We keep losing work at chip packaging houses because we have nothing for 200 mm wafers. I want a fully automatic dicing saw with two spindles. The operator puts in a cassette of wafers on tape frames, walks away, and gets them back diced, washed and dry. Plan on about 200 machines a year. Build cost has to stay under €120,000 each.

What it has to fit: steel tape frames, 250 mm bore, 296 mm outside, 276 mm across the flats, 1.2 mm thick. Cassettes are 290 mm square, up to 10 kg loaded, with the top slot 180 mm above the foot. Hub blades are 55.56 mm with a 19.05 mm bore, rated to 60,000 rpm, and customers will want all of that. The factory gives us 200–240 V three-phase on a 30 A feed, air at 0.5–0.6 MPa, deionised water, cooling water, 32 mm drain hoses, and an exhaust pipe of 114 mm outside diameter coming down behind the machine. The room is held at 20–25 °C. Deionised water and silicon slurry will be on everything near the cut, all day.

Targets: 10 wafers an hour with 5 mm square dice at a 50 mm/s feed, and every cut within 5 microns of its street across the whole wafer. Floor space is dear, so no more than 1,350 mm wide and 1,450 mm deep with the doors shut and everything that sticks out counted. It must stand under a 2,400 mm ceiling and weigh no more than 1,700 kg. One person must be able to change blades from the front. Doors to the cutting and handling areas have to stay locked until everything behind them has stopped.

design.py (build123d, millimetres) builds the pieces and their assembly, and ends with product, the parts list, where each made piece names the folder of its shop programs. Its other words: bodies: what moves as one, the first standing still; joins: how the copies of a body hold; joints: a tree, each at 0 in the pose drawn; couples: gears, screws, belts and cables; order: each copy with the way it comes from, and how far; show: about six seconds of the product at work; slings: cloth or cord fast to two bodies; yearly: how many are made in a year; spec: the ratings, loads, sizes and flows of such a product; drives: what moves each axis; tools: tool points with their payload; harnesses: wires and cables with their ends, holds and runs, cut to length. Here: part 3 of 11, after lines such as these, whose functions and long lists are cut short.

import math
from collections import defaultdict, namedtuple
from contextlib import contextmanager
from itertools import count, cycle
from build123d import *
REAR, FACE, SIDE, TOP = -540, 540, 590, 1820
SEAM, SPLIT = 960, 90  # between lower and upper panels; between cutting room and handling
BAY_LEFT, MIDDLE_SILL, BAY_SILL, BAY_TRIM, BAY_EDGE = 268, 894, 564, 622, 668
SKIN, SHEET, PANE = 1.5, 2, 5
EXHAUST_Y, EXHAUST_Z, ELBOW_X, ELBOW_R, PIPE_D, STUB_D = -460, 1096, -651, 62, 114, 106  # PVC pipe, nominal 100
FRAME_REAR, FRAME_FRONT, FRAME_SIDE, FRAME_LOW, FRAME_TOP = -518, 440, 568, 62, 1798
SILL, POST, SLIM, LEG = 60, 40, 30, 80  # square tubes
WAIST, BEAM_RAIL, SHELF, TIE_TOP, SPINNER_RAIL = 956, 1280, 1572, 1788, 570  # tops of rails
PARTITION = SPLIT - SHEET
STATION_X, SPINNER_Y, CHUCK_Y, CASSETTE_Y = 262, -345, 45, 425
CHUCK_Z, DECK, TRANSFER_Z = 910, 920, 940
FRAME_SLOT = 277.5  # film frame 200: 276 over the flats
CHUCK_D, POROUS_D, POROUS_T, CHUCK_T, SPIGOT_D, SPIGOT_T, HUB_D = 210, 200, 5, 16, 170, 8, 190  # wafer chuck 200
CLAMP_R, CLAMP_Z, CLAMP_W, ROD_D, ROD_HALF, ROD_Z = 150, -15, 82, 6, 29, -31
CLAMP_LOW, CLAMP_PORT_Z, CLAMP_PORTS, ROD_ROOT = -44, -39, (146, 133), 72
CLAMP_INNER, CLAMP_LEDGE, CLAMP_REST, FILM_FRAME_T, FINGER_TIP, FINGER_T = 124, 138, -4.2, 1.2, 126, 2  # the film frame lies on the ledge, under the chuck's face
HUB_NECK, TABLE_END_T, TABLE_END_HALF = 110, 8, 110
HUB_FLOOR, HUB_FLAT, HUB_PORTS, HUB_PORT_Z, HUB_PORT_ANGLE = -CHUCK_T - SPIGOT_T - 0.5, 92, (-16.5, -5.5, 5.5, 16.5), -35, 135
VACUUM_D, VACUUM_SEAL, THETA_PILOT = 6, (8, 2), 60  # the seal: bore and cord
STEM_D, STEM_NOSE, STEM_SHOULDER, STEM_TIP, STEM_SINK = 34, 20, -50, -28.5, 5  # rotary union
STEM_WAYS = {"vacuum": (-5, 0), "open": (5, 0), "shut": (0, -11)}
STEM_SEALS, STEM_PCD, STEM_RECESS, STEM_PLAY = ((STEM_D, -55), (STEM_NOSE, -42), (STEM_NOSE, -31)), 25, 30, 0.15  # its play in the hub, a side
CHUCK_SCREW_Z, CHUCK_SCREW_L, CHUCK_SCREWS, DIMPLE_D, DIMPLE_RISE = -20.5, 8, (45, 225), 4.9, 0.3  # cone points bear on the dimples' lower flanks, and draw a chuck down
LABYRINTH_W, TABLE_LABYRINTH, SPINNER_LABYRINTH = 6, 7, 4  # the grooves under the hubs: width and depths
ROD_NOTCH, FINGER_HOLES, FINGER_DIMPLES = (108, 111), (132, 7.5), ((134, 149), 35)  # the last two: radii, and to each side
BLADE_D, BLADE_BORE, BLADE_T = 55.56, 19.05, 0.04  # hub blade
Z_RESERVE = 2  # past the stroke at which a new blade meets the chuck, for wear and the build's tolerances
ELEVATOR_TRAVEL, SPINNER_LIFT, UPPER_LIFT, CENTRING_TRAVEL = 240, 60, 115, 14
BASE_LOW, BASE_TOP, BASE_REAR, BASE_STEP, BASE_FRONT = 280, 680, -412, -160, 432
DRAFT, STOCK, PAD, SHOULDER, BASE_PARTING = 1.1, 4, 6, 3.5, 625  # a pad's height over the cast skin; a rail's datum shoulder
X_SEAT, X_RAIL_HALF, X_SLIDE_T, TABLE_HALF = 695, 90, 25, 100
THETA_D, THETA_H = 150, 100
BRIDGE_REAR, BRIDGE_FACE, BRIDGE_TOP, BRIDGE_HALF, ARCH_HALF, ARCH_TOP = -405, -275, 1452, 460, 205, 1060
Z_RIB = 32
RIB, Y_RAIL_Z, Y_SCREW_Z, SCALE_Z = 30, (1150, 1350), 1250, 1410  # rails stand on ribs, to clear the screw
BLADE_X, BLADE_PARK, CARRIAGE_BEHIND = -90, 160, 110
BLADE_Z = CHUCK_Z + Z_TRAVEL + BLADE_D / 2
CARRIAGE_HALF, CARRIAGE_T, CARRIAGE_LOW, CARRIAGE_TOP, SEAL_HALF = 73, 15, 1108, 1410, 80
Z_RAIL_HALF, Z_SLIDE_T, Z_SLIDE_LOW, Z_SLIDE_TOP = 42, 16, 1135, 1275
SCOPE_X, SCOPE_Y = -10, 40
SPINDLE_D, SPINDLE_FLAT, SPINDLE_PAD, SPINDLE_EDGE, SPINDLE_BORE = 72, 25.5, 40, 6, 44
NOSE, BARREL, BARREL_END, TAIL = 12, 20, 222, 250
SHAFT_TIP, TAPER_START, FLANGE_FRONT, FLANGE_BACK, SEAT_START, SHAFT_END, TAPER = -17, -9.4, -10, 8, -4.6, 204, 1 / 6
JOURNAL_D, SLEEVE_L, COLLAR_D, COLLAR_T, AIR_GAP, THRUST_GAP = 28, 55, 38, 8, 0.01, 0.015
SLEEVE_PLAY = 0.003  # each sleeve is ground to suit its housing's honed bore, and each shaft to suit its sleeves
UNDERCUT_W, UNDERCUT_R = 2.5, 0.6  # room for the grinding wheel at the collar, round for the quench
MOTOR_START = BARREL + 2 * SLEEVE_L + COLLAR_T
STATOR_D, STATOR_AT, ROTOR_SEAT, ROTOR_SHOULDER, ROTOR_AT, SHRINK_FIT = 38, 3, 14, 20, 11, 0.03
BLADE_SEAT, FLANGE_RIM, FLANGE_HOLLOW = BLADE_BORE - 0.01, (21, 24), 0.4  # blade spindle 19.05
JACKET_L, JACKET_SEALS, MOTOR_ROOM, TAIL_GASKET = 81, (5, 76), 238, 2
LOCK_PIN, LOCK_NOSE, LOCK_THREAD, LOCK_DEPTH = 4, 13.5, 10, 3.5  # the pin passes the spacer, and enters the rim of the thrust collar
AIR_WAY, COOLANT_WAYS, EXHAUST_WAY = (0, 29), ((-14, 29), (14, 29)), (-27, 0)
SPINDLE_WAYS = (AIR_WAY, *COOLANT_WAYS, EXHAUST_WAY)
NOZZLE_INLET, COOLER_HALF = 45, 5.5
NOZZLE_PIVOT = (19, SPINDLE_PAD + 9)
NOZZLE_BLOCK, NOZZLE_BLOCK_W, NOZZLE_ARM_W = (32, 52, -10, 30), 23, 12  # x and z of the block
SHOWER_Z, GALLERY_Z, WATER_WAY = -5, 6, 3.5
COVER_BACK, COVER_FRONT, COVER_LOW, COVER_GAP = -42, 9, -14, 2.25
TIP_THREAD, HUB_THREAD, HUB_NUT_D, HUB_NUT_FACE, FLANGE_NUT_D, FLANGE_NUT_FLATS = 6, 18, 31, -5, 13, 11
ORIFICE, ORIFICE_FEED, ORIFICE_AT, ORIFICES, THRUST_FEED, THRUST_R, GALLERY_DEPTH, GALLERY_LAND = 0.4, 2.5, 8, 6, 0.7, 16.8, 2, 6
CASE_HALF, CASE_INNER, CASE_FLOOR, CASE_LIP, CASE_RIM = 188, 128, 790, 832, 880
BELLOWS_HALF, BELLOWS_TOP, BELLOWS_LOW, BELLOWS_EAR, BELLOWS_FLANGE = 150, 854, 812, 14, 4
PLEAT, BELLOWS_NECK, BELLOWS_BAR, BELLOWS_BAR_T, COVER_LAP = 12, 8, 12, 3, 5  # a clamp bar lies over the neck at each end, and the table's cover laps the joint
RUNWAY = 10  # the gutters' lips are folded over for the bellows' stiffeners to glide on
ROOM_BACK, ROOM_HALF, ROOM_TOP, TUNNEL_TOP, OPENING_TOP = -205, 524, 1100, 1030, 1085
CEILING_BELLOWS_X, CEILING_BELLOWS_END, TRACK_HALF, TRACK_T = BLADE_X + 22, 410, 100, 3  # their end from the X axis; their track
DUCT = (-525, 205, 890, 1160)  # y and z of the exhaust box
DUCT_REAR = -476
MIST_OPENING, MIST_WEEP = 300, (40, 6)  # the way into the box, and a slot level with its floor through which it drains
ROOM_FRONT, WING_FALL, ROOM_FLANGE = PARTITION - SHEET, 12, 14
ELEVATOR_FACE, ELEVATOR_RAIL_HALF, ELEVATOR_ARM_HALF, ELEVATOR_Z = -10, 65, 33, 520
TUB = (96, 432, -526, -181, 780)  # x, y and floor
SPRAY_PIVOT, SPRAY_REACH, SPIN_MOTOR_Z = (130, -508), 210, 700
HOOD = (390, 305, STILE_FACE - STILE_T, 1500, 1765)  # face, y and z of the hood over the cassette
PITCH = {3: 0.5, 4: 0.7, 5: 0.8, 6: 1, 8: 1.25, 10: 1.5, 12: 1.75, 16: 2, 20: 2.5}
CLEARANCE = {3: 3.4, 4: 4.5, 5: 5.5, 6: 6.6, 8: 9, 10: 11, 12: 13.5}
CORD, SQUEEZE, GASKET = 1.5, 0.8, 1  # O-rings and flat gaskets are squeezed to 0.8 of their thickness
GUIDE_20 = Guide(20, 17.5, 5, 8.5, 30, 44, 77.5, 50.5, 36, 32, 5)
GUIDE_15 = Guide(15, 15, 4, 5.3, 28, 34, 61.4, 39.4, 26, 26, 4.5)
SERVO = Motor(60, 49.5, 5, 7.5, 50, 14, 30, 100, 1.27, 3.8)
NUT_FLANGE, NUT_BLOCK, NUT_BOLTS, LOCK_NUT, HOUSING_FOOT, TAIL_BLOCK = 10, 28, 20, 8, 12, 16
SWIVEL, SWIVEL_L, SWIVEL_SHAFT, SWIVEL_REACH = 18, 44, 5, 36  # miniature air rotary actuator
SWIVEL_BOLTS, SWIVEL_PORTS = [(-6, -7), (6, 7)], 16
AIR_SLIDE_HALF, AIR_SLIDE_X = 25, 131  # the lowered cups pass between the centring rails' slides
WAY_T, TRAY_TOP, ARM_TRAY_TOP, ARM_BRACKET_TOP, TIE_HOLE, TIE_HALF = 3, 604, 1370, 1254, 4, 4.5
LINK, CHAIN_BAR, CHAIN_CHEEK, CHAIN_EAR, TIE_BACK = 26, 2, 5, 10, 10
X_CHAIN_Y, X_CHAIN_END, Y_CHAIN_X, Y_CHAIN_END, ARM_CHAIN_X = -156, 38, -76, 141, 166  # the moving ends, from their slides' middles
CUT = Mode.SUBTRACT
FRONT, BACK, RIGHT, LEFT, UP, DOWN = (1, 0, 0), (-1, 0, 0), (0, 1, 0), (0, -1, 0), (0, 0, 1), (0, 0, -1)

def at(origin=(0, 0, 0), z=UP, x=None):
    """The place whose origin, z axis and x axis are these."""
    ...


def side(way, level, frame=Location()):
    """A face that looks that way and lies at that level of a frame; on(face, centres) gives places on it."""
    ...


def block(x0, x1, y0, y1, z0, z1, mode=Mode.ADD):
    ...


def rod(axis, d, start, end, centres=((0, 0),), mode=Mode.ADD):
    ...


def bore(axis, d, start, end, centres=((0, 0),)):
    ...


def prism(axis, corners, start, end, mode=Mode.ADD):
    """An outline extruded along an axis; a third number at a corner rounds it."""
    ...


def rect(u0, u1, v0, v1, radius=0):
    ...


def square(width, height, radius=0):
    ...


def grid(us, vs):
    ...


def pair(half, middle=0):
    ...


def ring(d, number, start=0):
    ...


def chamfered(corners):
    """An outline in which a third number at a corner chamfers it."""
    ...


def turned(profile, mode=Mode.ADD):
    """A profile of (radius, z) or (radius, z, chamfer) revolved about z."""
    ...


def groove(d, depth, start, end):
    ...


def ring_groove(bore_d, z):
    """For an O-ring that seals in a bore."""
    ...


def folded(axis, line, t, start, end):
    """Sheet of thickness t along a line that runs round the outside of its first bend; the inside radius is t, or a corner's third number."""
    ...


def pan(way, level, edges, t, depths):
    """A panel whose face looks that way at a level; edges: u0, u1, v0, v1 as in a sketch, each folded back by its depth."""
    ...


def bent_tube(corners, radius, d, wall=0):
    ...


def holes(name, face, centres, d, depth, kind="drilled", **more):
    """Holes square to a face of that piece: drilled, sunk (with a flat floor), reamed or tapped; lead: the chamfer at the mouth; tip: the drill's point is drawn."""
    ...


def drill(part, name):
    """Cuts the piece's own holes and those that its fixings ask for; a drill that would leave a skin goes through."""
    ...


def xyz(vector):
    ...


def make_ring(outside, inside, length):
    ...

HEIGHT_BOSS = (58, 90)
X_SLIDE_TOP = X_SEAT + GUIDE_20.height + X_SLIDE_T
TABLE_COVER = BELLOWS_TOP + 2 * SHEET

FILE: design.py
SLIDE_SIDE, SLIDE_PORTS = 115, [(x, X_SLIDE_TOP - (10.5 if y else 19)) for x, y in STEM_WAYS.values()]
STEM_FOOT = X_SLIDE_TOP - STEM_SINK - CHUCK_Z


def make_x_slide():
    with BuildPart() as part:
        prism("z", square(2 * TABLE_HALF, 2 * SLIDE_SIDE, 3), X_SLIDE_TOP - X_SLIDE_T, X_SLIDE_TOP)
        holes("X slide", side(UP, X_SLIDE_TOP), [(0, 0)], THETA_PILOT, 2.5, "reamed", lead=0.5)
        holes("X slide", side(UP, X_SLIDE_TOP), [(0, 0)], STEM_D, STEM_SINK, "reamed")
        holes("X slide", side(UP, X_SLIDE_TOP), [(0, 0)], STEM_RECESS, STEM_SINK + SQUEEZE * GASKET, "sunk")  # the stem stands on the rim round its gasket
        for (x, y), (_, z) in zip(STEM_WAYS.values(), SLIDE_PORTS):  # from the ports in its left edge to the union
            holes("X slide", side(LEFT, -SLIDE_SIDE), [(x, z)], 4, SLIDE_SIDE + y + 3)
            holes("X slide", side(UP, X_SLIDE_TOP - STEM_SINK), [(x, y)], 3, X_SLIDE_TOP - STEM_SINK - z)
        drill(part, "X slide")
    return part.part


def make_x_chain_bracket():
    with BuildPart() as part:
        prism("z", rect(X_CHAIN_END - 20, X_CHAIN_END + 32, X_CHAIN_Y - CHUCK_Y - 21, 14 - SLIDE_SIDE, 3), 0, WAY_T)
        drill(part, "X chain bracket")
    return part.part


def make_table_end():
    with BuildPart() as part:
        half = [(TABLE_END_HALF, X_SLIDE_TOP, 0), (TABLE_END_HALF, CASE_LIP + 4, 5), (BELLOWS_HALF + BELLOWS_EAR, CASE_LIP + 4, 0), (BELLOWS_HALF + BELLOWS_EAR, TABLE_COVER - SHEET, 0)]
        prism("x", half + [(-y, z, r) for y, z, r in half[::-1]], TABLE_HALF - TABLE_END_T, TABLE_HALF)
        drill(part, "Table end")
    return part.part


HEIGHT_SENSORS = grid([-128], pair(138))


def make_table_cover():
    y = BELLOWS_HALF + BELLOWS_EAR + 2 * SHEET
    with BuildPart() as part:
        folded("x", [(-y, BELLOWS_LOW), (-y, TABLE_COVER), (y, TABLE_COVER), (y, BELLOWS_LOW)], SHEET, *pair(TABLE_HALF + COVER_LAP))
        bore("z", stub_bore("Table collar"), BELLOWS_TOP, TABLE_COVER)
        for x, y in HEIGHT_SENSORS:
            prism("z", rect(x + HEIGHT_BOSS[0] - 0.3, x + HEIGHT_BOSS[1] + 0.3, *pair(3.3, y), 1), BELLOWS_TOP, TABLE_COVER, CUT)
        drill(part, "Table cover")
    return part.part


# Chuck, hubs and clamps: z = 0 is the chuck's face.

def seal_seat(name, face, gap=0):
    """The counterbore for an O-ring round the vacuum way, in a face that stands off its mate by gap."""
    inside, cord = VACUUM_SEAL
    holes(name, face, [(0, 0)], inside + 2 * cord, SQUEEZE * cord - gap, "sunk")


def labyrinth_r(collar):
    d, wall, _ = STUBS[collar]
    return (d - wall) / 2


def labyrinth(collar, level, depth):
    """The groove in a hub's underside into which a standing collar reaches."""
    turned([corner[:2] for corner in rect(*pair(LABYRINTH_W / 2, labyrinth_r(collar)), level, level + depth)], CUT)


def make_union_stem():
    """It stands still in the motor's hole and brings vacuum and two air lines into the turning hub."""
    pilot, body, nose = STEM_D / 2 - 0.015, STEM_D / 2 - STEM_PLAY, STEM_NOSE / 2 - STEM_PLAY
    with BuildPart() as part:
        turned([(0, STEM_FOOT), (pilot, STEM_FOOT, 0.5), (pilot, STEM_FOOT + STEM_SINK), (body, STEM_FOOT + STEM_SINK + 1), (body, STEM_SHOULDER, 1),
                (nose, STEM_SHOULDER), (nose, STEM_TIP, 0.5), (0, STEM_TIP)])
        for d, z in STEM_SEALS:
            ring_groove(d, z)
        groove(STEM_NOSE, 1.5, HUB_PORT_Z - 2.5, HUB_PORT_Z + 1.5)
        for way, d, top in (("vacuum", 4, STEM_TIP), ("open", 3, HUB_PORT_Z + 1), ("shut", 3, STEM_SHOULDER + 2)):
            holes("Union stem", side(DOWN, STEM_FOOT), [STEM_WAYS[way]], d, top - STEM_FOOT)
        holes("Union stem", side(FRONT, STEM_NOSE / 2 - 1.5), [(0, HUB_PORT_Z - 0.5)], 2.5, 3.5)
        drill(part, "Union stem")
    return part.part


def make_stem_gasket():
    with BuildPart() as part:
        rod("z", STEM_RECESS - 0.5, 0, GASKET)
        bore("z", 3.5, 0, GASKET, STEM_WAYS.values())
        with BuildSketch(), PolarLocations(STEM_PCD, 2):
            SlotCenterToCenter(STEM_PCD, CLEARANCE[4])  # the screws keep it from turning
        extrude(amount=GASKET, mode=CUT)
    return part.part


def make_table_hub():
    neck, rim, step, flat = X_SLIDE_TOP + THETA_H - CHUCK_Z, TABLE_COVER + 5 - CHUCK_Z, STEM_SHOULDER + 2, Rot(0, 0, HUB_PORT_ANGLE)
    foot, pilot = neck - 2.5, THETA_PILOT / 2 - 0.02
    with BuildPart() as part:
        turned([(0, HUB_FLOOR), (SPIGOT_D / 2, HUB_FLOOR), (SPIGOT_D / 2, -CHUCK_T, 1), (HUB_D / 2, -CHUCK_T, 0.5), (HUB_D / 2, rim, 0.5), (HUB_NECK / 2, rim), (HUB_NECK / 2, neck, 0.5), (pilot, neck), (pilot, foot, 0.5),
                (STEM_D / 2 + 0.8, foot), (STEM_D / 2, foot + 2), (STEM_D / 2, step), (STEM_NOSE / 2 + 0.8, step), (STEM_NOSE / 2, step + 2), (STEM_NOSE / 2, STEM_TIP + 1), (0, STEM_TIP + 1)])
        with PolarLocations(HUB_FLAT + 5, 2, HUB_PORT_ANGLE):
            Box(10, 60, HUB_D, mode=CUT)  # flats for the air fittings
        labyrinth("Table collar", rim, TABLE_LABYRINTH)
        holes("Table hub", side(UP, HUB_FLOOR), [(0, 0)], VACUUM_D, HUB_FLOOR - STEM_TIP)
        seal_seat("Table hub", side(UP, HUB_FLOOR), 0.5)
        holes("Table hub", side(FRONT, HUB_FLAT, flat), grid(HUB_PORTS, [HUB_PORT_Z]), 3, 2 * HUB_FLAT)  # the inner pair crosses the stem's gallery
        holes("Table hub", side(DOWN, step, flat), grid([0], pair(STEM_D / 2 - 1.5)), 2.5, HUB_PORT_Z - step + 1, tip=True)  # the outer pair is fed from over its shoulder
        drill(part, "Table hub")
    return part.part


CHUCK_GROOVES, GROOVE_W, GROOVE_FLOOR, CHUCK_WELL = (43, 66, 89), 4, -POROUS_T - 1.5, 32  # they spread the vacuum


def make_chuck_body(name):
    spigot, foot = SPIGOT_D / 2 - 0.06, -CHUCK_T - SPIGOT_T
    with BuildPart() as part:
        turned([(0, foot), (spigot, foot, 0.5), (spigot, -CHUCK_T), (CHUCK_D / 2, -CHUCK_T, 0.5), (CHUCK_D / 2, 0, 1), (POROUS_D / 2, 0), (POROUS_D / 2, -POROUS_T), (0, -POROUS_T)])
        bore("z", CHUCK_WELL, GROOVE_FLOOR, 0)
        for r in CHUCK_GROOVES:
            turned([corner[:2] for corner in rect(*pair(GROOVE_W / 2, r), GROOVE_FLOOR, 0)], CUT)
        block(*pair(CHUCK_GROOVES[-1]), *pair(GROOVE_W / 2), GROOVE_FLOOR, 0, CUT)
        holes(name, side(DOWN, foot), [(0, 0)], VACUUM_D, GROOVE_FLOOR - foot)
        for angle in CHUCK_SCREWS:
            holes(name, side(FRONT, SPIGOT_D / 2, Rot(0, 0, angle)), [(0, CHUCK_SCREW_Z + DIMPLE_RISE)], 2.5, 2.5, lead=round((DIMPLE_D - 2.5) / 2, 1))
        drill(part, name)
    return part.part


def make_porous_plate():
    with BuildPart() as part:
        turned([(0, -POROUS_T), (POROUS_D / 2 - 0.05, -POROUS_T, 0.6), (POROUS_D / 2 - 0.05, 0), (0, 0)])
    return part.part


ROD_PROFILE = [(ROD_D / 2 + 0.015, ROD_ROOT, 0.5), (ROD_D / 2 + 0.015, ROD_ROOT + 16), (ROD_D / 2 - 0.02, ROD_ROOT + 17), (ROD_D / 2 - 0.02, CLAMP_R + 8, 0.5)]


def rod_profile(notched):
    """The notch takes the set screw when the clamp is set for a smaller film frame."""
    radius, (start, end) = ROD_PROFILE[-1][0], ROD_NOTCH
    return [*ROD_PROFILE[:-1], *[(radius, start), (radius - 0.3, start + 1), (radius - 0.3, end - 1), (radius, end)] * notched, ROD_PROFILE[-1]]


def make_clamp_rod(notched=False):
    """Along z from the table's axis; its root is pressed into the hub, and the clamp slides on the rest."""
    with BuildPart() as part:
        turned([(0, ROD_ROOT), *rod_profile(notched), (0, ROD_PROFILE[-1][1])])
    return part.part


def make_clamp_base(name, hand):
    top, edge, (outer, inner) = CLAMP_Z - SWIVEL / 2, side((0, hand, 0), hand * CLAMP_W / 2), CLAMP_PORTS
    back = CLAMP_R + SWIVEL / 2
    with BuildPart() as part:
        prism("y", [(CLAMP_INNER, CLAMP_LOW), (back, CLAMP_LOW), (back, top), (CLAMP_LEDGE, top), (CLAMP_LEDGE, CLAMP_REST), (CLAMP_INNER, CLAMP_REST)], *pair(CLAMP_W / 2))
        holes(name, side(BACK, CLAMP_INNER), grid(pair(ROD_HALF), [ROD_Z]), ROD_D, back - CLAMP_INNER, "reamed", lead=0.5)
        for x, y in ((outer, SWIVEL_PORTS), (inner, -SWIVEL_PORTS)):  # from each fitting to a port of the actuator
            holes(name, edge, [(x, CLAMP_PORT_Z)], 3.5, CLAMP_W / 2 - y + 2)
            slant = Vector(x - CLAMP_R, 0, CLAMP_PORT_Z - top)
            holes(name, side(UP, slant.length + 2, at((x, hand * y, CLAMP_PORT_Z), xyz(-slant.normalized()), RIGHT)), [(0, 0)], 2, round(slant.length + 2, 1))
        drill(part, name)
    return part.part


FINGER_HUB, FINGER_LOW, FINGER_R = (CLAMP_R - 7, CLAMP_R + 8), CLAMP_Z - 6, 4

def make_clamp_finger():
    (inner, outer), under = FINGER_HUB, CLAMP_REST + FILM_FRAME_T
    with BuildPart() as part:
        prism("y", [(FINGER_TIP, under + FINGER_T), (FINGER_TIP, under), (inner, under), (inner, FINGER_LOW, FINGER_R), (outer, FINGER_LOW, FINGER_R), (outer, under + FINGER_T)], *pair(CLAMP_W / 2 - 1))
        prism("z", rect(CLAMP_R - 10.5, CLAMP_R + 20, *pair(SWIVEL_L / 2 + 1.5), 3.5), ROD_Z, 0, CUT)
        bore("y", SWIVEL_SHAFT, *pair(CLAMP_W), [(CLAMP_R, CLAMP_Z)])
        block(*pair(SWIVEL_SHAFT / 2, CLAMP_R), *pair(CLAMP_W), ROD_Z, CLAMP_Z, CUT)  # it drops over the shaft
        top = side(UP, under + FINGER_T)
        holes("Clamp finger", top, grid(FINGER_HOLES[:1], pair(FINGER_HOLES[1])), 2.5, FINGER_T)
        holes("Clamp finger", top, grid(FINGER_DIMPLES[0], pair(FINGER_DIMPLES[1])), 3, 0.3, tip=True)
        drill(part, "Clamp finger")
    return part.part


# Y and Z slides: x = 0 is the spindle's axis, y = 0 the carriage's middle.
CARRIAGE_BACK = BRIDGE_FACE + RIB + GUIDE_20.height - BLADE_X
CARRIAGE_FACE = CARRIAGE_BACK + CARRIAGE_T
Z_SLIDE_FACE = CARRIAGE_FACE + Z_RIB + GUIDE_15.height + Z_SLIDE_T
SCOPE_REACH = SCOPE_X - BLADE_X
Z_SLIDE_W, Z_RIB_W = 124, 20
HANGER_W, HANGER_T, HANGER_TOP, HANGER_NECK, HANGER_TOE, HANGER_FOOT_W, HANGER_FOOT_T = 44, 16, 1195, 4, 28, 80, 12
HANGER_WAIST, HANGER_BOLTS = (1122, 1136), (1150, 1184)
TENON_W, TENON_H, HANGER_LIP_T, HANGER_LIP_H = 12, 2, 6, 14  # a tenon squares the hanger to its slide, and a lip the spindle to the hanger
SCOPE_WEB, SCOPE_EAR, SCOPE_BOLT, SCOPE_WALL, SCOPE_BRACKET_H = 24, 56, 47, 10, 36  # from the carriage's middle
SEAL_SPAN, SEAL_RIM, SEAL_GAP, LENS_HOLE = (-78, 122), 31, 1.5, 36


def make_y_carriage():
    seat, top = CARRIAGE_FACE + Z_RIB, Z_SLIDE_TOP + 5
    with BuildPart() as part:
        block(CARRIAGE_BACK, CARRIAGE_FACE, *pair(CARRIAGE_HALF), CARRIAGE_LOW, CARRIAGE_TOP)
        for y in pair(Z_RAIL_HALF + 1):
            block(CARRIAGE_FACE, seat, *pair(Z_RIB_W / 2, y), CARRIAGE_LOW, top)
        block(seat, seat + SHOULDER, -Z_RAIL_HALF - 11, -Z_RAIL_HALF - GUIDE_15.size / 2, CARRIAGE_LOW, top)  # the master rail's datum
        prism("x", rect(-10, 10, *pair(8, Z_SLIDE_TOP - NUT_BLOCK - 33 - Z_RESERVE), 2), CARRIAGE_FACE, CARRIAGE_FACE + 14)  # stops the nut block just past the stroke
        drill(part, "Y carriage")
    return part.part


def make_y_chain_bracket():
    """Turned over, it serves the left carriage."""
    rear, front = pair(26, Y_CHAIN_X - BLADE_X)
    with BuildPart() as part:
        prism("z", [(CARRIAGE_BACK, 30, 2), (CARRIAGE_FACE + 12, 30, 2), (CARRIAGE_FACE + 12, Y_CHAIN_END - 24, 15), (front, Y_CHAIN_END - 24, 4), (front, Y_CHAIN_END + LINK, 4),
                    (rear, Y_CHAIN_END + LINK, 4), (CARRIAGE_BACK, Y_CHAIN_END, 4)], *pair(WAY_T / 2))
        drill(part, "Y chain bracket")
    return part.part


def make_z_slide():
    with BuildPart() as part:
        prism("x", rect(*pair(Z_SLIDE_W / 2), Z_SLIDE_LOW, Z_SLIDE_TOP, 4), Z_SLIDE_FACE - Z_SLIDE_T, Z_SLIDE_FACE)
        prism("x", rect(*pair(TENON_W / 2), Z_SLIDE_LOW - 10, HANGER_TOP + 7, 5.5), Z_SLIDE_FACE - TENON_H - 0.5, Z_SLIDE_FACE, CUT)
        drill(part, "Z slide")
    return part.part


def make_spindle_hanger():
    """Its neck passes through the seal plate, and the spindle hangs under its foot."""
    foot, face, lip, (low, high) = BLADE_Z + SPINDLE_PAD, Z_SLIDE_FACE + HANGER_T, -SPINDLE_D / 2, HANGER_WAIST
    instep, tenon = foot + HANGER_FOOT_T, Z_SLIDE_FACE - TENON_H
    heel = (lip - HANGER_LIP_T, instep - (Z_SLIDE_FACE - lip + HANGER_LIP_T))
    with BuildPart() as part:
        prism("y", [(lip, foot), (HANGER_TOE, foot), (HANGER_TOE, instep), (HANGER_NECK, foot + 70, 40), (HANGER_NECK, low), (face, high, 12),
                    (face, HANGER_TOP), (Z_SLIDE_FACE, HANGER_TOP), (Z_SLIDE_FACE, instep, 12), heel], *pair(HANGER_W / 2))
        prism("y", [(heel[0], foot - HANGER_LIP_H), (lip, foot - HANGER_LIP_H), (lip, foot), (HANGER_TOE, foot), (HANGER_TOE, instep), (Z_SLIDE_FACE, instep), heel], *pair(HANGER_FOOT_W / 2))
        prism("y", [(Z_SLIDE_FACE, Z_SLIDE_LOW - 14), (Z_SLIDE_FACE, HANGER_TOP), (tenon, HANGER_TOP), (tenon, Z_SLIDE_LOW)], *pair(TENON_W / 2 - 0.01))
        drill(part, "Spindle hanger")
    return part.part


def make_microscope_bracket():
    rear, front, inside = Z_SLIDE_FACE, SCOPE_REACH - 25, SCOPE_WEB + SCOPE_WALL
    with BuildPart() as part:
        prism("z", [(rear, SCOPE_WEB), (front, SCOPE_WEB), (front, SCOPE_EAR), (front - SCOPE_WALL, SCOPE_EAR), (front - SCOPE_WALL, inside, 7),
                    (rear + SCOPE_WALL, inside, 7), (rear + SCOPE_WALL, SCOPE_EAR), (rear, SCOPE_EAR)], *pair(SCOPE_BRACKET_H / 2))
        drill(part, "Microscope bracket")
    return part.part


def make_seal_plate(name, hand):
    low = CARRIAGE_LOW - SHEET
    with BuildPart() as part:
        folded("x", [(-SEAL_HALF, low + SEAL_RIM), (-SEAL_HALF, low), (SEAL_HALF, low), (SEAL_HALF, low + SEAL_RIM)], SHEET, *SEAL_SPAN)
        block(CARRIAGE_BACK, SEAL_SPAN[0], *pair(SEAL_HALF - 10), low, CARRIAGE_LOW)
        prism("z", rect(Z_SLIDE_FACE - TENON_H - 0.5, HANGER_NECK + SEAL_GAP, *pair(HANGER_W / 2 + SEAL_GAP), 1), low, CARRIAGE_LOW, CUT)
        prism("z", rect(-10, 25, -18, 18, 6), low, CARRIAGE_LOW, CUT)  # for the spindle's hoses and cables
        bore("z", LENS_HOLE, low, CARRIAGE_LOW, [(SCOPE_REACH, hand * SCOPE_Y)])
        prism("z", rect(SCOPE_REACH - 25, SCOPE_REACH, *pair(6, hand * SCOPE_Y), 2), low, CARRIAGE_LOW, CUT)  # the microscope's air port passes here
        drill(part, name)
    return part.part


# ---------------------------------------------------------------- air spindle: z runs from the blade to the tail, y is up

def spindle_section(start, end):
    """The housing's outline; its underside clears the wafer."""
    prism("z", chamfered(rect(*pair(SPINDLE_D / 2), -SPINDLE_FLAT, SPINDLE_PAD, SPINDLE_EDGE)), start, end)


# Drilled down from the top and plugged: air to each sleeve's gallery, coolant to each end of the jacket
CROSS_WAYS = [(0, BARREL + SLEEVE_L / 2), (0, MOTOR_START - SLEEVE_L / 2), (COOLANT_WAYS[0][0], MOTOR_START + 15), (COOLANT_WAYS[1][0], MOTOR_START + JACKET_L - 15)]
COLLAR, CAP_BOLTS = BARREL + SLEEVE_L + COLLAR_T / 2, grid(pair(27), pair(14))


def taper_r(z):
    return 4 + TAPER * (z - FLANGE_FRONT) / 2


def make_spindle_housing():
    name, tail = "Spindle housing", side(UP, BARREL_END)
    with BuildPart() as part:
        spindle_section(BARREL, BARREL_END)
        holes(name, tail, [(0, 0)], SPINDLE_BORE, BARREL_END - BARREL, "reamed", lead=0.8)
        for way, z in zip(SPINDLE_WAYS, (CROSS_WAYS[0][1], CROSS_WAYS[2][1], CROSS_WAYS[3][1], COLLAR)):
            holes(name, tail, [way], 4, BARREL_END - z + 3)
        for x, z in CROSS_WAYS:
            holes(name, side(RIGHT, SPINDLE_PAD), [(x, z)], 3.5, 26)
        holes(name, side(BACK, -SPINDLE_D / 2), [(0, COLLAR)], 3.5, 16)
        drill(part, name)
    return part.part


def make_nose_cap():
    with BuildPart() as part:
        spindle_section(NOSE, BARREL)
        holes("Nose cap", side(UP, BARREL), [(0, 0)], ROTOR_SEAT + 0.5, BARREL - NOSE, "reamed")  # spent bearing air blows out through this gap
        holes("Nose cap", side(UP, BARREL), [(0, 0)], JOURNAL_D + 4, 2, "sunk")
        drill(part, "Nose cap")
    return part.part


def make_tail_cap():
    """Its spigot clamps jacket, sleeves and spacer against the nose cap, and limits the gasket's squeeze."""
    face, spigot = BARREL_END + SQUEEZE * TAIL_GASKET, MOTOR_START + JACKET_L
    with BuildPart() as part:
        spindle_section(face, TAIL)
        rod("z", SPINDLE_BORE - 0.1, spigot, face)
        prism("z", rect(EXHAUST_WAY[0] - 2.5, -12, -2.5, 2.5, 2.2), spigot, face + 3, CUT)  # vents the motor's room
        holes("Tail cap", side(DOWN, spigot), [(0, 0)], STATOR_D, MOTOR_ROOM - spigot, "sunk")
        holes("Tail cap", side(UP, TAIL), SPINDLE_WAYS, 4, TAIL - face)
        drill(part, "Tail cap")
    return part.part


def make_tail_gasket():
    with BuildPart() as part:
        spindle_section(0, TAIL_GASKET)
        bore("z", SPINDLE_BORE, 0, TAIL_GASKET)
        bore("z", 4, 0, TAIL_GASKET, SPINDLE_WAYS)
        bore("z", CLEARANCE[4], 0, TAIL_GASKET, CAP_BOLTS)
    return part.part


def make_spindle_shaft(name):
    neck, shrink, journal, (front, back) = ROTOR_SEAT / 2, (ROTOR_SEAT + SHRINK_FIT) / 2, JOURNAL_D / 2 - AIR_GAP, pair(COLLAR_T / 2 - THRUST_GAP, COLLAR)
    with BuildPart() as part:
        turned([(0, SHAFT_TIP), (TIP_THREAD / 2, SHAFT_TIP, 0.6), (TIP_THREAD / 2, TAPER_START), (taper_r(TAPER_START), TAPER_START), (taper_r(NOSE - 1), NOSE - 1), (neck, NOSE - 1, 0.3), (neck, BARREL + 1),
                (journal, BARREL + 1, 0.5), (journal, front), (COLLAR_D / 2, front, 0.3), (COLLAR_D / 2, back, 0.3), (journal, back), (journal, MOTOR_START + 1, 0.5),
                (ROTOR_SHOULDER / 2, MOTOR_START + 1, 0.8), (ROTOR_SHOULDER / 2, MOTOR_START + ROTOR_AT), (shrink, MOTOR_START + ROTOR_AT), (shrink, SHAFT_END, 0.5), (0, SHAFT_END)])
        groove(TIP_THREAD, 0.7, TAPER_START - 2, TAPER_START)  # the thread's relief
        with BuildSketch(Plane.XZ), Locations(*grid([journal], (front - UNDERCUT_W / 2, back + UNDERCUT_W / 2))):
            SlotOverall(UNDERCUT_W, 2 * UNDERCUT_R, rotation=90)
        revolve(axis=Axis.Z, mode=CUT)
        for way in (FRONT, BACK):  # for the lock's pin: two, for balance
            holes(name, side(way, way[0] * COLLAR_D / 2), [(0, COLLAR)], LOCK_PIN + 0.2, LOCK_DEPTH, tip=True)
        drill(part, name)
    return part.part


def make_bearing_sleeve():
    """It slides into the housing's honed bore, which lines it up with its fellow, and is clamped endwise, so that its bore stays as honed; its far end is a thrust face."""
    name, inner, outer = "Bearing sleeve", JOURNAL_D / 2, (SPINDLE_BORE - SLEEVE_PLAY) / 2
    with BuildPart() as part:
        turned([(inner, 0, 0.5), (outer, 0, 0.5), (outer, SLEEVE_L, 0.5), (inner, SLEEVE_L, 0.5)])
        groove(SPINDLE_BORE, GALLERY_DEPTH, GALLERY_LAND, SLEEVE_L - GALLERY_LAND)  # air gallery
        for angle in range(0, 360, 360 // ORIFICES):
            turn, rows = Rot(0, 0, angle), grid([0], (ORIFICE_AT, SLEEVE_L - ORIFICE_AT))
            holes(name, side(FRONT, SPINDLE_BORE / 2 - GALLERY_DEPTH, turn), rows, ORIFICE_FEED, 4, tip=True)
            holes(name, side(FRONT, inner + 2, turn), rows, ORIFICE, 2.5)
            holes(name, side(UP, SLEEVE_L, turn), [(THRUST_R, 0)], THRUST_FEED, ORIFICE_AT - 0.5)  # the thrust face's feed
        drill(part, name)
    return part.part


def make_thrust_spacer():
    with BuildPart() as part:
        add(make_ring(SPINDLE_BORE - 0.06, COLLAR_D + 1, COLLAR_T))
        groove(SPINDLE_BORE, 1, *pair(2.5, COLLAR_T / 2))
        for angle in range(0, 360, 90):  # spent air leaves through these, and the lock's pin stands in one
            holes("Thrust spacer", side(FRONT, SPINDLE_BORE / 2 - 1, Rot(0, 0, angle)), [(0, COLLAR_T / 2)], LOCK_PIN + 0.5, 2)
        drill(part, "Thrust spacer")
    return part.part


def make_water_jacket():
    outer, inner = SPINDLE_BORE / 2 - 0.03, STATOR_D / 2
    with BuildPart() as part:
        turned([(inner - 2, 0), (outer, 0, 0.5), (outer, JACKET_L, 0.5), (inner, JACKET_L, 0.5), (inner, STATOR_AT), (inner - 2, STATOR_AT)])
        groove(SPINDLE_BORE, 1.2, 10, JACKET_L - 10)
        for z in JACKET_SEALS:
            ring_groove(SPINDLE_BORE, z)
    return part.part


def make_blade_flange():
    seat, (land, rim) = BLADE_SEAT / 2, FLANGE_RIM
    with BuildPart() as part:
        turned([(taper_r(FLANGE_FRONT), FLANGE_FRONT), (HUB_THREAD / 2, FLANGE_FRONT, 0.6), (HUB_THREAD / 2, SEAT_START), (seat, SEAT_START + 0.5), (seat, FLANGE_HOLLOW), (land, 0), (rim, 0), (rim, 1.5), (13, 6),
                (11, FLANGE_BACK), (taper_r(FLANGE_BACK), FLANGE_BACK)])
        groove(HUB_THREAD, 0.7, SEAT_START - 1.5, SEAT_START)  # relief of the M18 x 1
    return part.part


def make_flange_nut(name):
    with BuildPart() as part:
        turned([(0, SHAFT_TIP), (FLANGE_NUT_D / 2, SHAFT_TIP, 0.5), (FLANGE_NUT_D / 2, FLANGE_FRONT, 0.3), (0, FLANGE_FRONT)])
        block(*pair(FLANGE_NUT_FLATS / 2), *pair(FLANGE_NUT_D), SHAFT_TIP, FLANGE_FRONT, Mode.INTERSECT)
        holes(name, side(UP, FLANGE_FRONT), [(0, 0)], TIP_THREAD, FLANGE_FRONT - SHAFT_TIP, "tapped", thread=FLANGE_FRONT - SHAFT_TIP, pitch=PITCH[TIP_THREAD])
        drill(part, name)
    return part.part


def make_hub_nut(name):
    with BuildPart() as part:
        turned([(HUB_THREAD / 2, FLANGE_FRONT), (HUB_NUT_D / 2, FLANGE_FRONT, 0.5), (HUB_NUT_D / 2, HUB_NUT_FACE, 0.3), (HUB_THREAD / 2, HUB_NUT_FACE)])
        holes(name, side(DOWN, FLANGE_FRONT), ring(HUB_NUT_D - 6, 4), 2.5, 3)  # for the pin spanner
        drill(part, name)
    return part.part


# Blade cover: x is the machine's front, z up, y = 0 the blade's plane; each piece serves both spindles.

def make_wheel_cover():
    with BuildPart() as part:
        prism("y", [(COVER_BACK, COVER_LOW), (-20, COVER_LOW), (COVER_FRONT, 20), (COVER_FRONT, SPINDLE_PAD), (COVER_BACK, SPINDLE_PAD, 12)], *pair(NOSE))
        bore("y", BLADE_D + 2 * COVER_GAP, *pair(NOSE))
        drill(part, "Wheel cover")
    return part.part


def make_nozzle_block():
    """It hangs on its arm in front of the blade, carries the breakage sensor, and shares the water between the shower nozzle and the two cooler pipes."""
    name, (x, z), (back, front, low, top) = "Nozzle block", NOZZLE_PIVOT, NOZZLE_BLOCK
    with BuildPart() as part:
        block(back, front, *pair(NOZZLE_BLOCK_W / 2), low, top)
        prism("y", [(back, 10), (back + 8, 10), (back + 8, top), (back + 6, top, 2.8), (x + 8, z + 7, 5), (x - 7, z + 7, 5), (x - 7, z - 8, 5), (back, top - 8, 8)], *pair(NOZZLE_ARM_W / 2))
        holes(name, side(RIGHT, NOZZLE_ARM_W / 2), [NOZZLE_PIVOT], SWIVEL_SHAFT, NOZZLE_ARM_W, "reamed")
        holes(name, side(UP, top), [(NOZZLE_INLET, 0)], WATER_WAY, top - SHOWER_Z)
        holes(name, side(BACK, back), [(0, SHOWER_Z)], 4, NOZZLE_INLET + 3 - back, "reamed")  # to the shower nozzle
        holes(name, side(DOWN, low), grid([NOZZLE_INLET], pair(COOLER_HALF)), COOLER.d + 0.1, GALLERY_Z + 2 - low, tip=True)
        holes(name, side(RIGHT, NOZZLE_BLOCK_W / 2), [(NOZZLE_INLET, GALLERY_Z)], WATER_WAY, NOZZLE_BLOCK_W - 4)  # joins the inlet to both cooler pipes
        drill(part, name)
    return part.part


Pipe = namedtuple("Pipe", "corners radius d wall")
COOLER = Pipe([(NOZZLE_INLET, 0, -2), (NOZZLE_INLET, 0, -23), (-17, 0, -23)], 7, 3, 0.5)
COOLER_JETS, COOLER_FLAT = (-7, 0, 7), 3


def make_cooler_pipe(hand):
    """Its end is pressed shut, and three jets face the blade."""
    (x, _, z), d, wall = COOLER.corners[-1], COOLER.d, COOLER.wall
    flat, round_again = x + COOLER_FLAT, x + COOLER_FLAT + 1.2 * d
    with BuildPart() as part:
        bent_tube([*COOLER.corners[:2], (round_again, 0, z)], *COOLER[1:])
        with BuildSketch(Plane.YZ.offset(flat), mode=Mode.PRIVATE) as pressed, Locations((0, z)):
            Ellipse(math.pi * (d - wall) / 4 + wall / 2, wall + 0.1)
        with BuildSketch(Plane.YZ.offset(round_again), mode=Mode.PRIVATE) as whole, Locations((0, z)):
            Circle(d / 2)
        loft([pressed.sketch, whole.sketch])
        extrude(pressed.sketch, -COOLER_FLAT)
        bore("y", 1, 0, -hand * d, grid(COOLER_JETS, [z]))
    return part.part


def make_shower_nozzle():
    with BuildPart() as part:
        turned([(0.5, 2.5), (1.2, 2.5), (2.5, 1), (2.5, 0), (2.015, 0), (2.015, -6, 0.3), (0.5, -6)])
    return part.part


# ---------------------------------------------------------------- water case and cutting room: y = 0 is the X axis

def make_gutter():
    with BuildPart() as part:
        folded("x", [(CASE_HALF, CASE_RIM), (CASE_HALF, CASE_FLOOR), (CASE_INNER, CASE_FLOOR), (CASE_INNER, CASE_LIP - SHEET), (CASE_INNER - RUNWAY, CASE_LIP - SHEET)], SHEET, *pair((BASE_FRONT - BASE_REAR) / 2))
        drill(part, "Gutter")
    return part.part


def make_bellows_bar(name):
    """It squeezes a bellows' rubber flange, which is bedded in sealant, over its whole width."""
    with BuildPart() as part:
        block(0, BELLOWS_BAR_T, *pair(BELLOWS_HALF + BELLOWS_EAR), *pair(BELLOWS_BAR / 2))
        drill(part, name)
    return part.part


def make_case_front():
    with BuildPart() as part:
        prism("x", rect(*pair(CASE_HALF), BASE_TOP - 30, DECK - 4, 2), BASE_FRONT, BASE_FRONT + SHEET)
        drill(part, "Case front")
    return part.part


DRAINS = grid(pair(CASE_HALF - 20), [CASE_FLOOR + 17])


def make_case_rear():
    left, _, low, high = DUCT
    with BuildPart() as part:
        prism("x", [(-CASE_HALF, BASE_TOP - 30), (CASE_HALF, BASE_TOP - 30), (CASE_HALF, high), (left - CHUCK_Y, high), (left - CHUCK_Y, low), (-CASE_HALF, low)], BASE_REAR - SHEET, BASE_REAR)
        prism("x", rect(*pair(MIST_OPENING / 2), CHUCK_Z, TUNNEL_TOP - 10, 5), BASE_REAR - SHEET, BASE_REAR, CUT)
        prism("x", rect(*pair(MIST_WEEP[0] / 2, CASE_HALF - MIST_WEEP[0] - 20), low + SHEET, low + SHEET + MIST_WEEP[1], 2), BASE_REAR - SHEET, BASE_REAR, CUT)
        bore("x", stub_bore("Mist stub"), BASE_REAR - SHEET, BASE_REAR, [(MIST_Y - CHUCK_Y, MIST_HIGH)])
        bore("x", stub_bore("Drain pipe"), BASE_REAR - SHEET, BASE_REAR, DRAINS)
        drill(part, "Case rear")
    return part.part


STUBS = {"Drain stub": (32, 1.5, 40), "Drain pipe": (32, 1.5, 166), "Exhaust stub": (STUB_D, 2, 104), "Mist stub": (50, 2, 30),
         "Table collar": (120, 2, 10), "Tub collar": (90, 2, 36), "Spray collar": (20, 1.5, 60)}  # diameter, wall, length


def stub_bore(name):
    d, wall, _ = STUBS[name]
    return d - 2 * wall


def make_stub(name):
    d, _, length = STUBS[name]
    with BuildPart() as part:
        add(make_ring(d, stub_bore(name), length))
        drill(part, name)
    return part.part


def make_tunnel():
    with BuildPart() as part:
        folded("x", [(-CASE_HALF, CASE_RIM), (-CASE_HALF, TUNNEL_TOP), (CASE_HALF, TUNNEL_TOP), (CASE_HALF, CASE_RIM)], SHEET, BASE_REAR, ROOM_BACK - SHEET)
    return part.part


def make_exhaust_box():
    left, right, low, high = DUCT
    with BuildPart() as part:
        folded("y", [(BASE_REAR - SHEET, low), (DUCT_REAR, low), (DUCT_REAR, high), (BASE_REAR - SHEET, high)], SHEET, left + SHEET, right - SHEET)
        bore("x", stub_bore("Exhaust stub"), DUCT_REAR, DUCT_REAR + SHEET, [(EXHAUST_Y, EXHAUST_Z)])
    return part.part


def make_exhaust_box_end():
    with BuildPart() as part:
        block(DUCT_REAR, BASE_REAR - SHEET, 0, SHEET, *DUCT[2:])
    return part.part


def make_room_wing(name, hand):
    wall, lip = hand * ROOM_HALF - CHUCK_Y, hand * (CASE_HALF - SHEET)
    with BuildPart() as part:
        folded("x", [(wall, ROOM_TOP), (wall, CASE_RIM + 4 + WING_FALL), (lip, CASE_RIM + 4), (lip, CASE_RIM - GUTTER_LAP)], SHEET, ROOM_BACK, ROOM_FRONT)  # falls toward the gutter
        drill(part, name)
    return part.part


def make_room_back():
    with BuildPart() as part:
        block(ROOM_BACK - SHEET, ROOM_BACK, *pair(ROOM_HALF, -CHUCK_Y), CASE_RIM + 1, ROOM_TOP)
        block(ROOM_BACK - SHEET, ROOM_BACK, *pair(CASE_HALF - SHEET), CASE_RIM, TUNNEL_TOP - SHEET, CUT)
        drill(part, "Room back")
    return part.part


def make_room_flange():
    """It closes the wings' front edges with an upstand, and is bedded on the partition."""
    with BuildPart() as part:
        block(ROOM_FRONT, PARTITION, *pair(ROOM_HALF, -CHUCK_Y), CASE_RIM + 1, ROOM_TOP + SHEET)
        prism("x", rect(*pair(ROOM_HALF - SHEET - ROOM_FLANGE, -CHUCK_Y), DECK - 2, ROOM_TOP - ROOM_FLANGE, 10), ROOM_FRONT, PARTITION, CUT)
        block(ROOM_FRONT, PARTITION, *pair(CASE_HALF - SHEET), CASE_RIM, DECK, CUT)
    return part.part


CEILING_SLOT = rect(BLADE_X - 45, SCOPE_X + 25, *pair(BLADE_PARK + CARRIAGE_BEHIND + HANGER_FOOT_W / 2 + 5), 5)  # the hangers come down through it with the bridge


def make_room_ceiling():
    with BuildPart() as part:
        block(ROOM_BACK - SHEET, ROOM_FRONT, *pair(ROOM_HALF, -CHUCK_Y), ROOM_TOP, ROOM_TOP + SHEET)
        prism("z", CEILING_SLOT, ROOM_TOP, ROOM_TOP + SHEET, CUT)
    return part.part


def make_ceiling_track():
    """The seal plates pass close over it, the bellows' skirts glide on it, and its ends hold the outer bellows."""
    end, low = CEILING_BELLOWS_END + TRACK_T, ROOM_TOP + SHEET
    with BuildPart() as part:
        folded("x", [(-end, low + 35), (-end, low), (end, low), (end, low + 35)], TRACK_T, *pair(TRACK_HALF, CEILING_BELLOWS_X))
        prism("z", CEILING_SLOT, low, low + TRACK_T, CUT)
        drill(part, "Ceiling track")
    return part.part


def make_partition():
    right, beam_low = SIDE - 2 * PANE, BEAM_RAIL - POST
    with BuildPart() as part:
        prism("x", [(-FRAME_SIDE, CASE_RIM + 2), (BAY_LEFT, CASE_RIM + 2), (BAY_LEFT, BAY_EDGE + 4), (right - 8, BAY_EDGE + 4), (right - 8, FRAME_TOP), (BAY_LEFT + 1, FRAME_TOP),
                    (BAY_LEFT + 1, beam_low), (-FRAME_SIDE, beam_low)], PARTITION, SPLIT)
        folded("z", [(PARTITION, right - 20), (PARTITION, right), (SPLIT + 28, right)], SHEET, BAY_EDGE + 4, HOOD[3] - 30)
        block(PARTITION, SPLIT, *pair(CASE_HALF - SHEET, CHUCK_Y), CASE_RIM, OPENING_TOP, CUT)
        block(PARTITION, SPLIT, -FRAME_SIDE, SLIM + 1 - FRAME_SIDE, CASE_RIM, SEAM + 4, CUT)
        for y in pair(ELEVATOR_ARM_HALF, CASSETTE_Y):
            block(PARTITION, SPLIT, *pair(7, y), BAY_EDGE, ELEVATOR_Z + 85 + ELEVATOR_TRAVEL, CUT)
        drill(part, "Partition")
    return part.part


def make_opening_frame():
    with BuildPart() as part:
        prism("x", rect(*pair(CASE_HALF + 16), DECK + 2, OPENING_TOP + 18, 2), SPLIT, SPLIT + SHEET)
        prism("x", rect(*pair(CASE_HALF - 12), DECK - 10, OPENING_TOP - 10, 3), SPLIT, SPLIT + SHEET, CUT)
    return part.part


# Two pierced pipes span the opening: one rinses the wafer as it leaves the cutting room, and one blows it off
CURTAIN_HALF, CURTAIN_Z, CURTAIN_D, CURTAIN_BORE, CURTAIN_BLOCK = CASE_HALF + 22, DECK + 10, 6, 4, 14
CURTAIN_JET, CURTAIN_JETS, AIR_INLET_DROP = 1, range(-120, 121, 15), 12
SCRAP_PAN, SCRAP_PAN_X, SCRAP_SLOT, SCRAP_PITCH = (260, 29, 17), -60, 1.5, 4  # length, width and height; its slots
SCRAP_PAN_Y, SCRAP_HANDLE = BELLOWS_HALF + 16, (14, 66)  # between the bellows and the wing's lip; the handle stands outside the table's skirt


def make_curtain_block():
    half = CURTAIN_BLOCK / 2
    with BuildPart() as part:
        block(-half, half, -half, 10, -half, 17)
        holes("Curtain block", side(LEFT, -half), [(0, 0)], CURTAIN_D + 0.1, half, "sunk")
        holes("Curtain block", side(LEFT, -half), [(0, 0)], 4.2, half + 10)
        drill(part, "Curtain block")
    return part.part


def make_air_curtain_block(name, drop):
    """Round the pipe's end; drop: from the pipe to its underside, where one of the two has the inlet."""
    half = CURTAIN_BLOCK / 2
    with BuildPart() as part:
        block(-half, half, -5, 9, -drop, 17)
        holes(name, side(LEFT, -5), [(0, 0)], CURTAIN_D + 0.1, 5, "sunk")
        if drop > half:
            holes(name, side(LEFT, -5), [(0, 0)], CURTAIN_BORE, 10)
            holes(name, side(DOWN, -drop), [(0, 3)], 3.5, drop, tip=True)
        drill(part, name)
    return part.part


def make_scrap_pan():
    """It lies in a gutter under the blades, keeps offcuts out of the drain, and is lifted out by its handle."""
    (length, width, height), (grip, reach) = SCRAP_PAN, SCRAP_HANDLE
    with BuildPart() as part:
        pan(DOWN, 0, (*pair(length / 2), *pair(width / 2)), 1, (height,) * 4)
        prism("y", [(-grip, height), (grip, height), (grip, reach, 6), (-grip, reach, 6)], width / 2 - 1, width / 2)
        bore("y", grip, 0, width, [(0, reach - grip)])
        with BuildSketch(Plane.YZ), Locations((0, height / 2 + 1.5)), GridLocations(SCRAP_PITCH, 0, width // SCRAP_PITCH - 1, 1):
            SlotOverall(height - 8, SCRAP_SLOT, rotation=90)
        extrude(amount=length, both=True, mode=CUT)
    return part.part


def make_curtain_pipe():
    with BuildPart() as part:
        rod("y", CURTAIN_D, *pair(CURTAIN_HALF))
        bore("y", CURTAIN_BORE, *pair(CURTAIN_HALF))
        holes("Curtain pipe", side(DOWN, -CURTAIN_D / 2), grid([0], CURTAIN_JETS), CURTAIN_JET, 2)
        drill(part, "Curtain pipe")
    return part.part


DECK_INNER, DECK_L, DECK_HOLE, GUTTER_LAP = 90, 294, 336, 18
RAIL_LEDGE, RAIL_OUTER, RAIL_SPAN, RAIL_PAD, RAIL_T, RAIL_WALL = 130, 146, (-150, 185), (AIR_SLIDE_X - AIR_SLIDE_HALF, 154), 6, 7  # the pad lies on the air slide


def make_chuck_deck():
    with BuildPart() as part:
        folded("x", [(DECK_INNER, DECK), (CASE_HALF - SHEET, DECK), (CASE_HALF - SHEET, CASE_RIM - GUTTER_LAP)], SHEET, *pair(DECK_L / 2))
        bore("z", DECK_HOLE, DECK - SHEET, DECK)
        drill(part, "Chuck deck")
    return part.part


def make_centring_rail(name, hand):
    low, wall, top, (left, right), (pad_x, pad_y) = TRANSFER_Z - RAIL_T, FRAME_SLOT / 2, TRANSFER_Z + RAIL_WALL, RAIL_SPAN, RAIL_PAD
    plan = (RAIL_LEDGE, left), (RAIL_OUTER, left), (RAIL_OUTER, right), (pad_x, right, 3), (pad_x, pad_y, 3), (RAIL_LEDGE, pad_y, 9)
    with BuildPart() as part:
        prism("z", [(hand * x, *rest) for x, *rest in plan], low, TRANSFER_Z)
        prism("y", chamfered([(hand * wall, low), (hand * RAIL_OUTER, low), (hand * RAIL_OUTER, top), (hand * wall, top, 2)]), left, right)
        drill(part, name)
    return part.part


# ---------------------------------------------------------------- spinner

SHELF_T, LIFT_ASIDE = 10, 68  # the lift cylinder stands beside the motor
SPINNER_SHELF = SPINNER_RAIL + SHELF_T
TUB_DRAIN = (375, -490)
SPINNER_HOLE, SPINNER_CORNER = 282, 95  # it passes a film frame by its flats, and lies within the shield's skirt
SPINNER_SHAFT_D, SPINNER_PILOT, SPRAY_POST_D, PLATE_T = 40, 16, 16, 10  # PLATE_T: aluminium plates of the handling
SPIN_PLATE_T, QUILL_D, QUILL_ROOM, SPIN_PAIR, CIRCLIP = 16, 82, 44, (25, 47, 24), (49.5, 1.85, 1.75)  # the circlip's groove, slot and thickness
SPIN_END, SPIN_COUPLING_Z, SPIN_SEAL_Z, SPIN_SOCKET = 20, 28, 26.5, SERVO.shaft + 0.4  # the shaft's end; coupling and vacuum seal over the motor's face; the socket round the motor's shaft
SPRAY_CAP_D, SPRAY_CAP_SKIRT, SPRAY_DROP = 28, 12, 59  # the spray motor's face under the tub's floor
MIST_Y, MIST_LOW, MIST_HIGH = -446, 815, 960  # the mist hose's stubs on the tub and on the exhaust box


def make_spinner_shelf():
    with BuildPart() as part:
        left, right = SLIM + 1 - FRAME_SIDE, TUB[3] - SLIM - 4
        prism("z", [(SPLIT, -FRAME_SIDE), (FRAME_FRONT - SLIM - 1, -FRAME_SIDE), (FRAME_FRONT - SLIM - 1, left), (FRAME_FRONT, left), (FRAME_FRONT, right), (SPLIT, right)], SPINNER_RAIL, SPINNER_SHELF)
        bore("z", 50, SPINNER_RAIL, SPINNER_SHELF, [(STATION_X, SPINNER_Y), TUB_DRAIN])  # for the vacuum hose and the drain hose
        drill(part, "Spinner shelf")
    return part.part

def make_spinner_tub():
    rear, front, left, right, floor = TUB
    with BuildPart() as part:
        folded("x", [(left, DECK - SHEET), (left, floor), (right, floor), (right, DECK - SHEET)], SHEET, rear + SHEET, front - SHEET)
        for stub, centre in (("Tub collar", (STATION_X, SPINNER_Y)), ("Spray collar", SPRAY_PIVOT), ("Drain stub", TUB_DRAIN)):
            bore("z", stub_bore(stub), floor, floor + SHEET, [centre])
        drill(part, "Spinner tub")
    return part.part


def make_tub_end(name):
    """Round the middle of its outer face; it runs down to the shelf as a leg."""
    half = (TUB[3] - TUB[2]) / 2
    with BuildPart() as part:
        folded("y", [(0, DECK - SHEET), (0, SPINNER_SHELF), (24, SPINNER_SHELF)], SHEET, -half, half)
        prism("x", rect(-100, 100, SPINNER_SHELF + 20, TUB[4] - 12, 15), 0, SHEET, CUT)
        if name == "Rear tub end":
            bore("x", stub_bore("Mist stub"), 0, SHEET, [(MIST_Y - TUB[2] - half, MIST_LOW)])
        drill(part, name)
    return part.part


def make_spinner_deck():
    rear, front, left, right, _ = TUB
    with BuildPart() as part:
        block(rear, front, left, right, DECK - SHEET, DECK)
        prism("z", rect(*pair(SPINNER_HOLE / 2, STATION_X), *pair(SPINNER_HOLE / 2, SPINNER_Y), SPINNER_CORNER), DECK - SHEET, DECK, CUT)
        bore("z", SPRAY_CAP_D + 1, DECK - SHEET, DECK, [SPRAY_PIVOT])
    return part.part


def make_drip_strip():
    with BuildPart() as part:
        folded("x", [(TUB[3], DECK - 30), (TUB[3], DECK), (CHUCK_Y - CASE_HALF, DECK)], SHEET, SPLIT + CURTAIN_BLOCK + 2, FRAME_FRONT - SLIM - 4)
        drill(part, "Drip strip")
    return part.part


def make_spray_motor_bracket():
    wall = TUB[0] + SHEET - SPRAY_PIVOT[0]
    with BuildPart() as part:
        folded("y", [(wall, 30), (wall, 0), (32, 0)], SHEET, -30, 40)
        bore("z", 38.5, 0, SHEET)
        drill(part, "Spray motor bracket")
    return part.part


SPRAY_Z, SPRAY_INLETS, SPRAY_FLAT, SPRAY_HALF, SPRAY_WAY = 176, ((2.5, 34), (-2.5, 48)), 4.5, 3.5, 2.8  # air and water each have an inlet, a way up the post and a pipe
SPRAY_FLATS = (SPRAY_INLETS[0][1] - 7, SPRAY_INLETS[1][1] + 7), pair(5, SPRAY_Z)
SPRAY_PIPE = Pipe([(-3, 0, SPRAY_Z), (SPRAY_REACH, 0, SPRAY_Z), (SPRAY_REACH, 0, SPRAY_Z - 22)], 12, 5, 1)
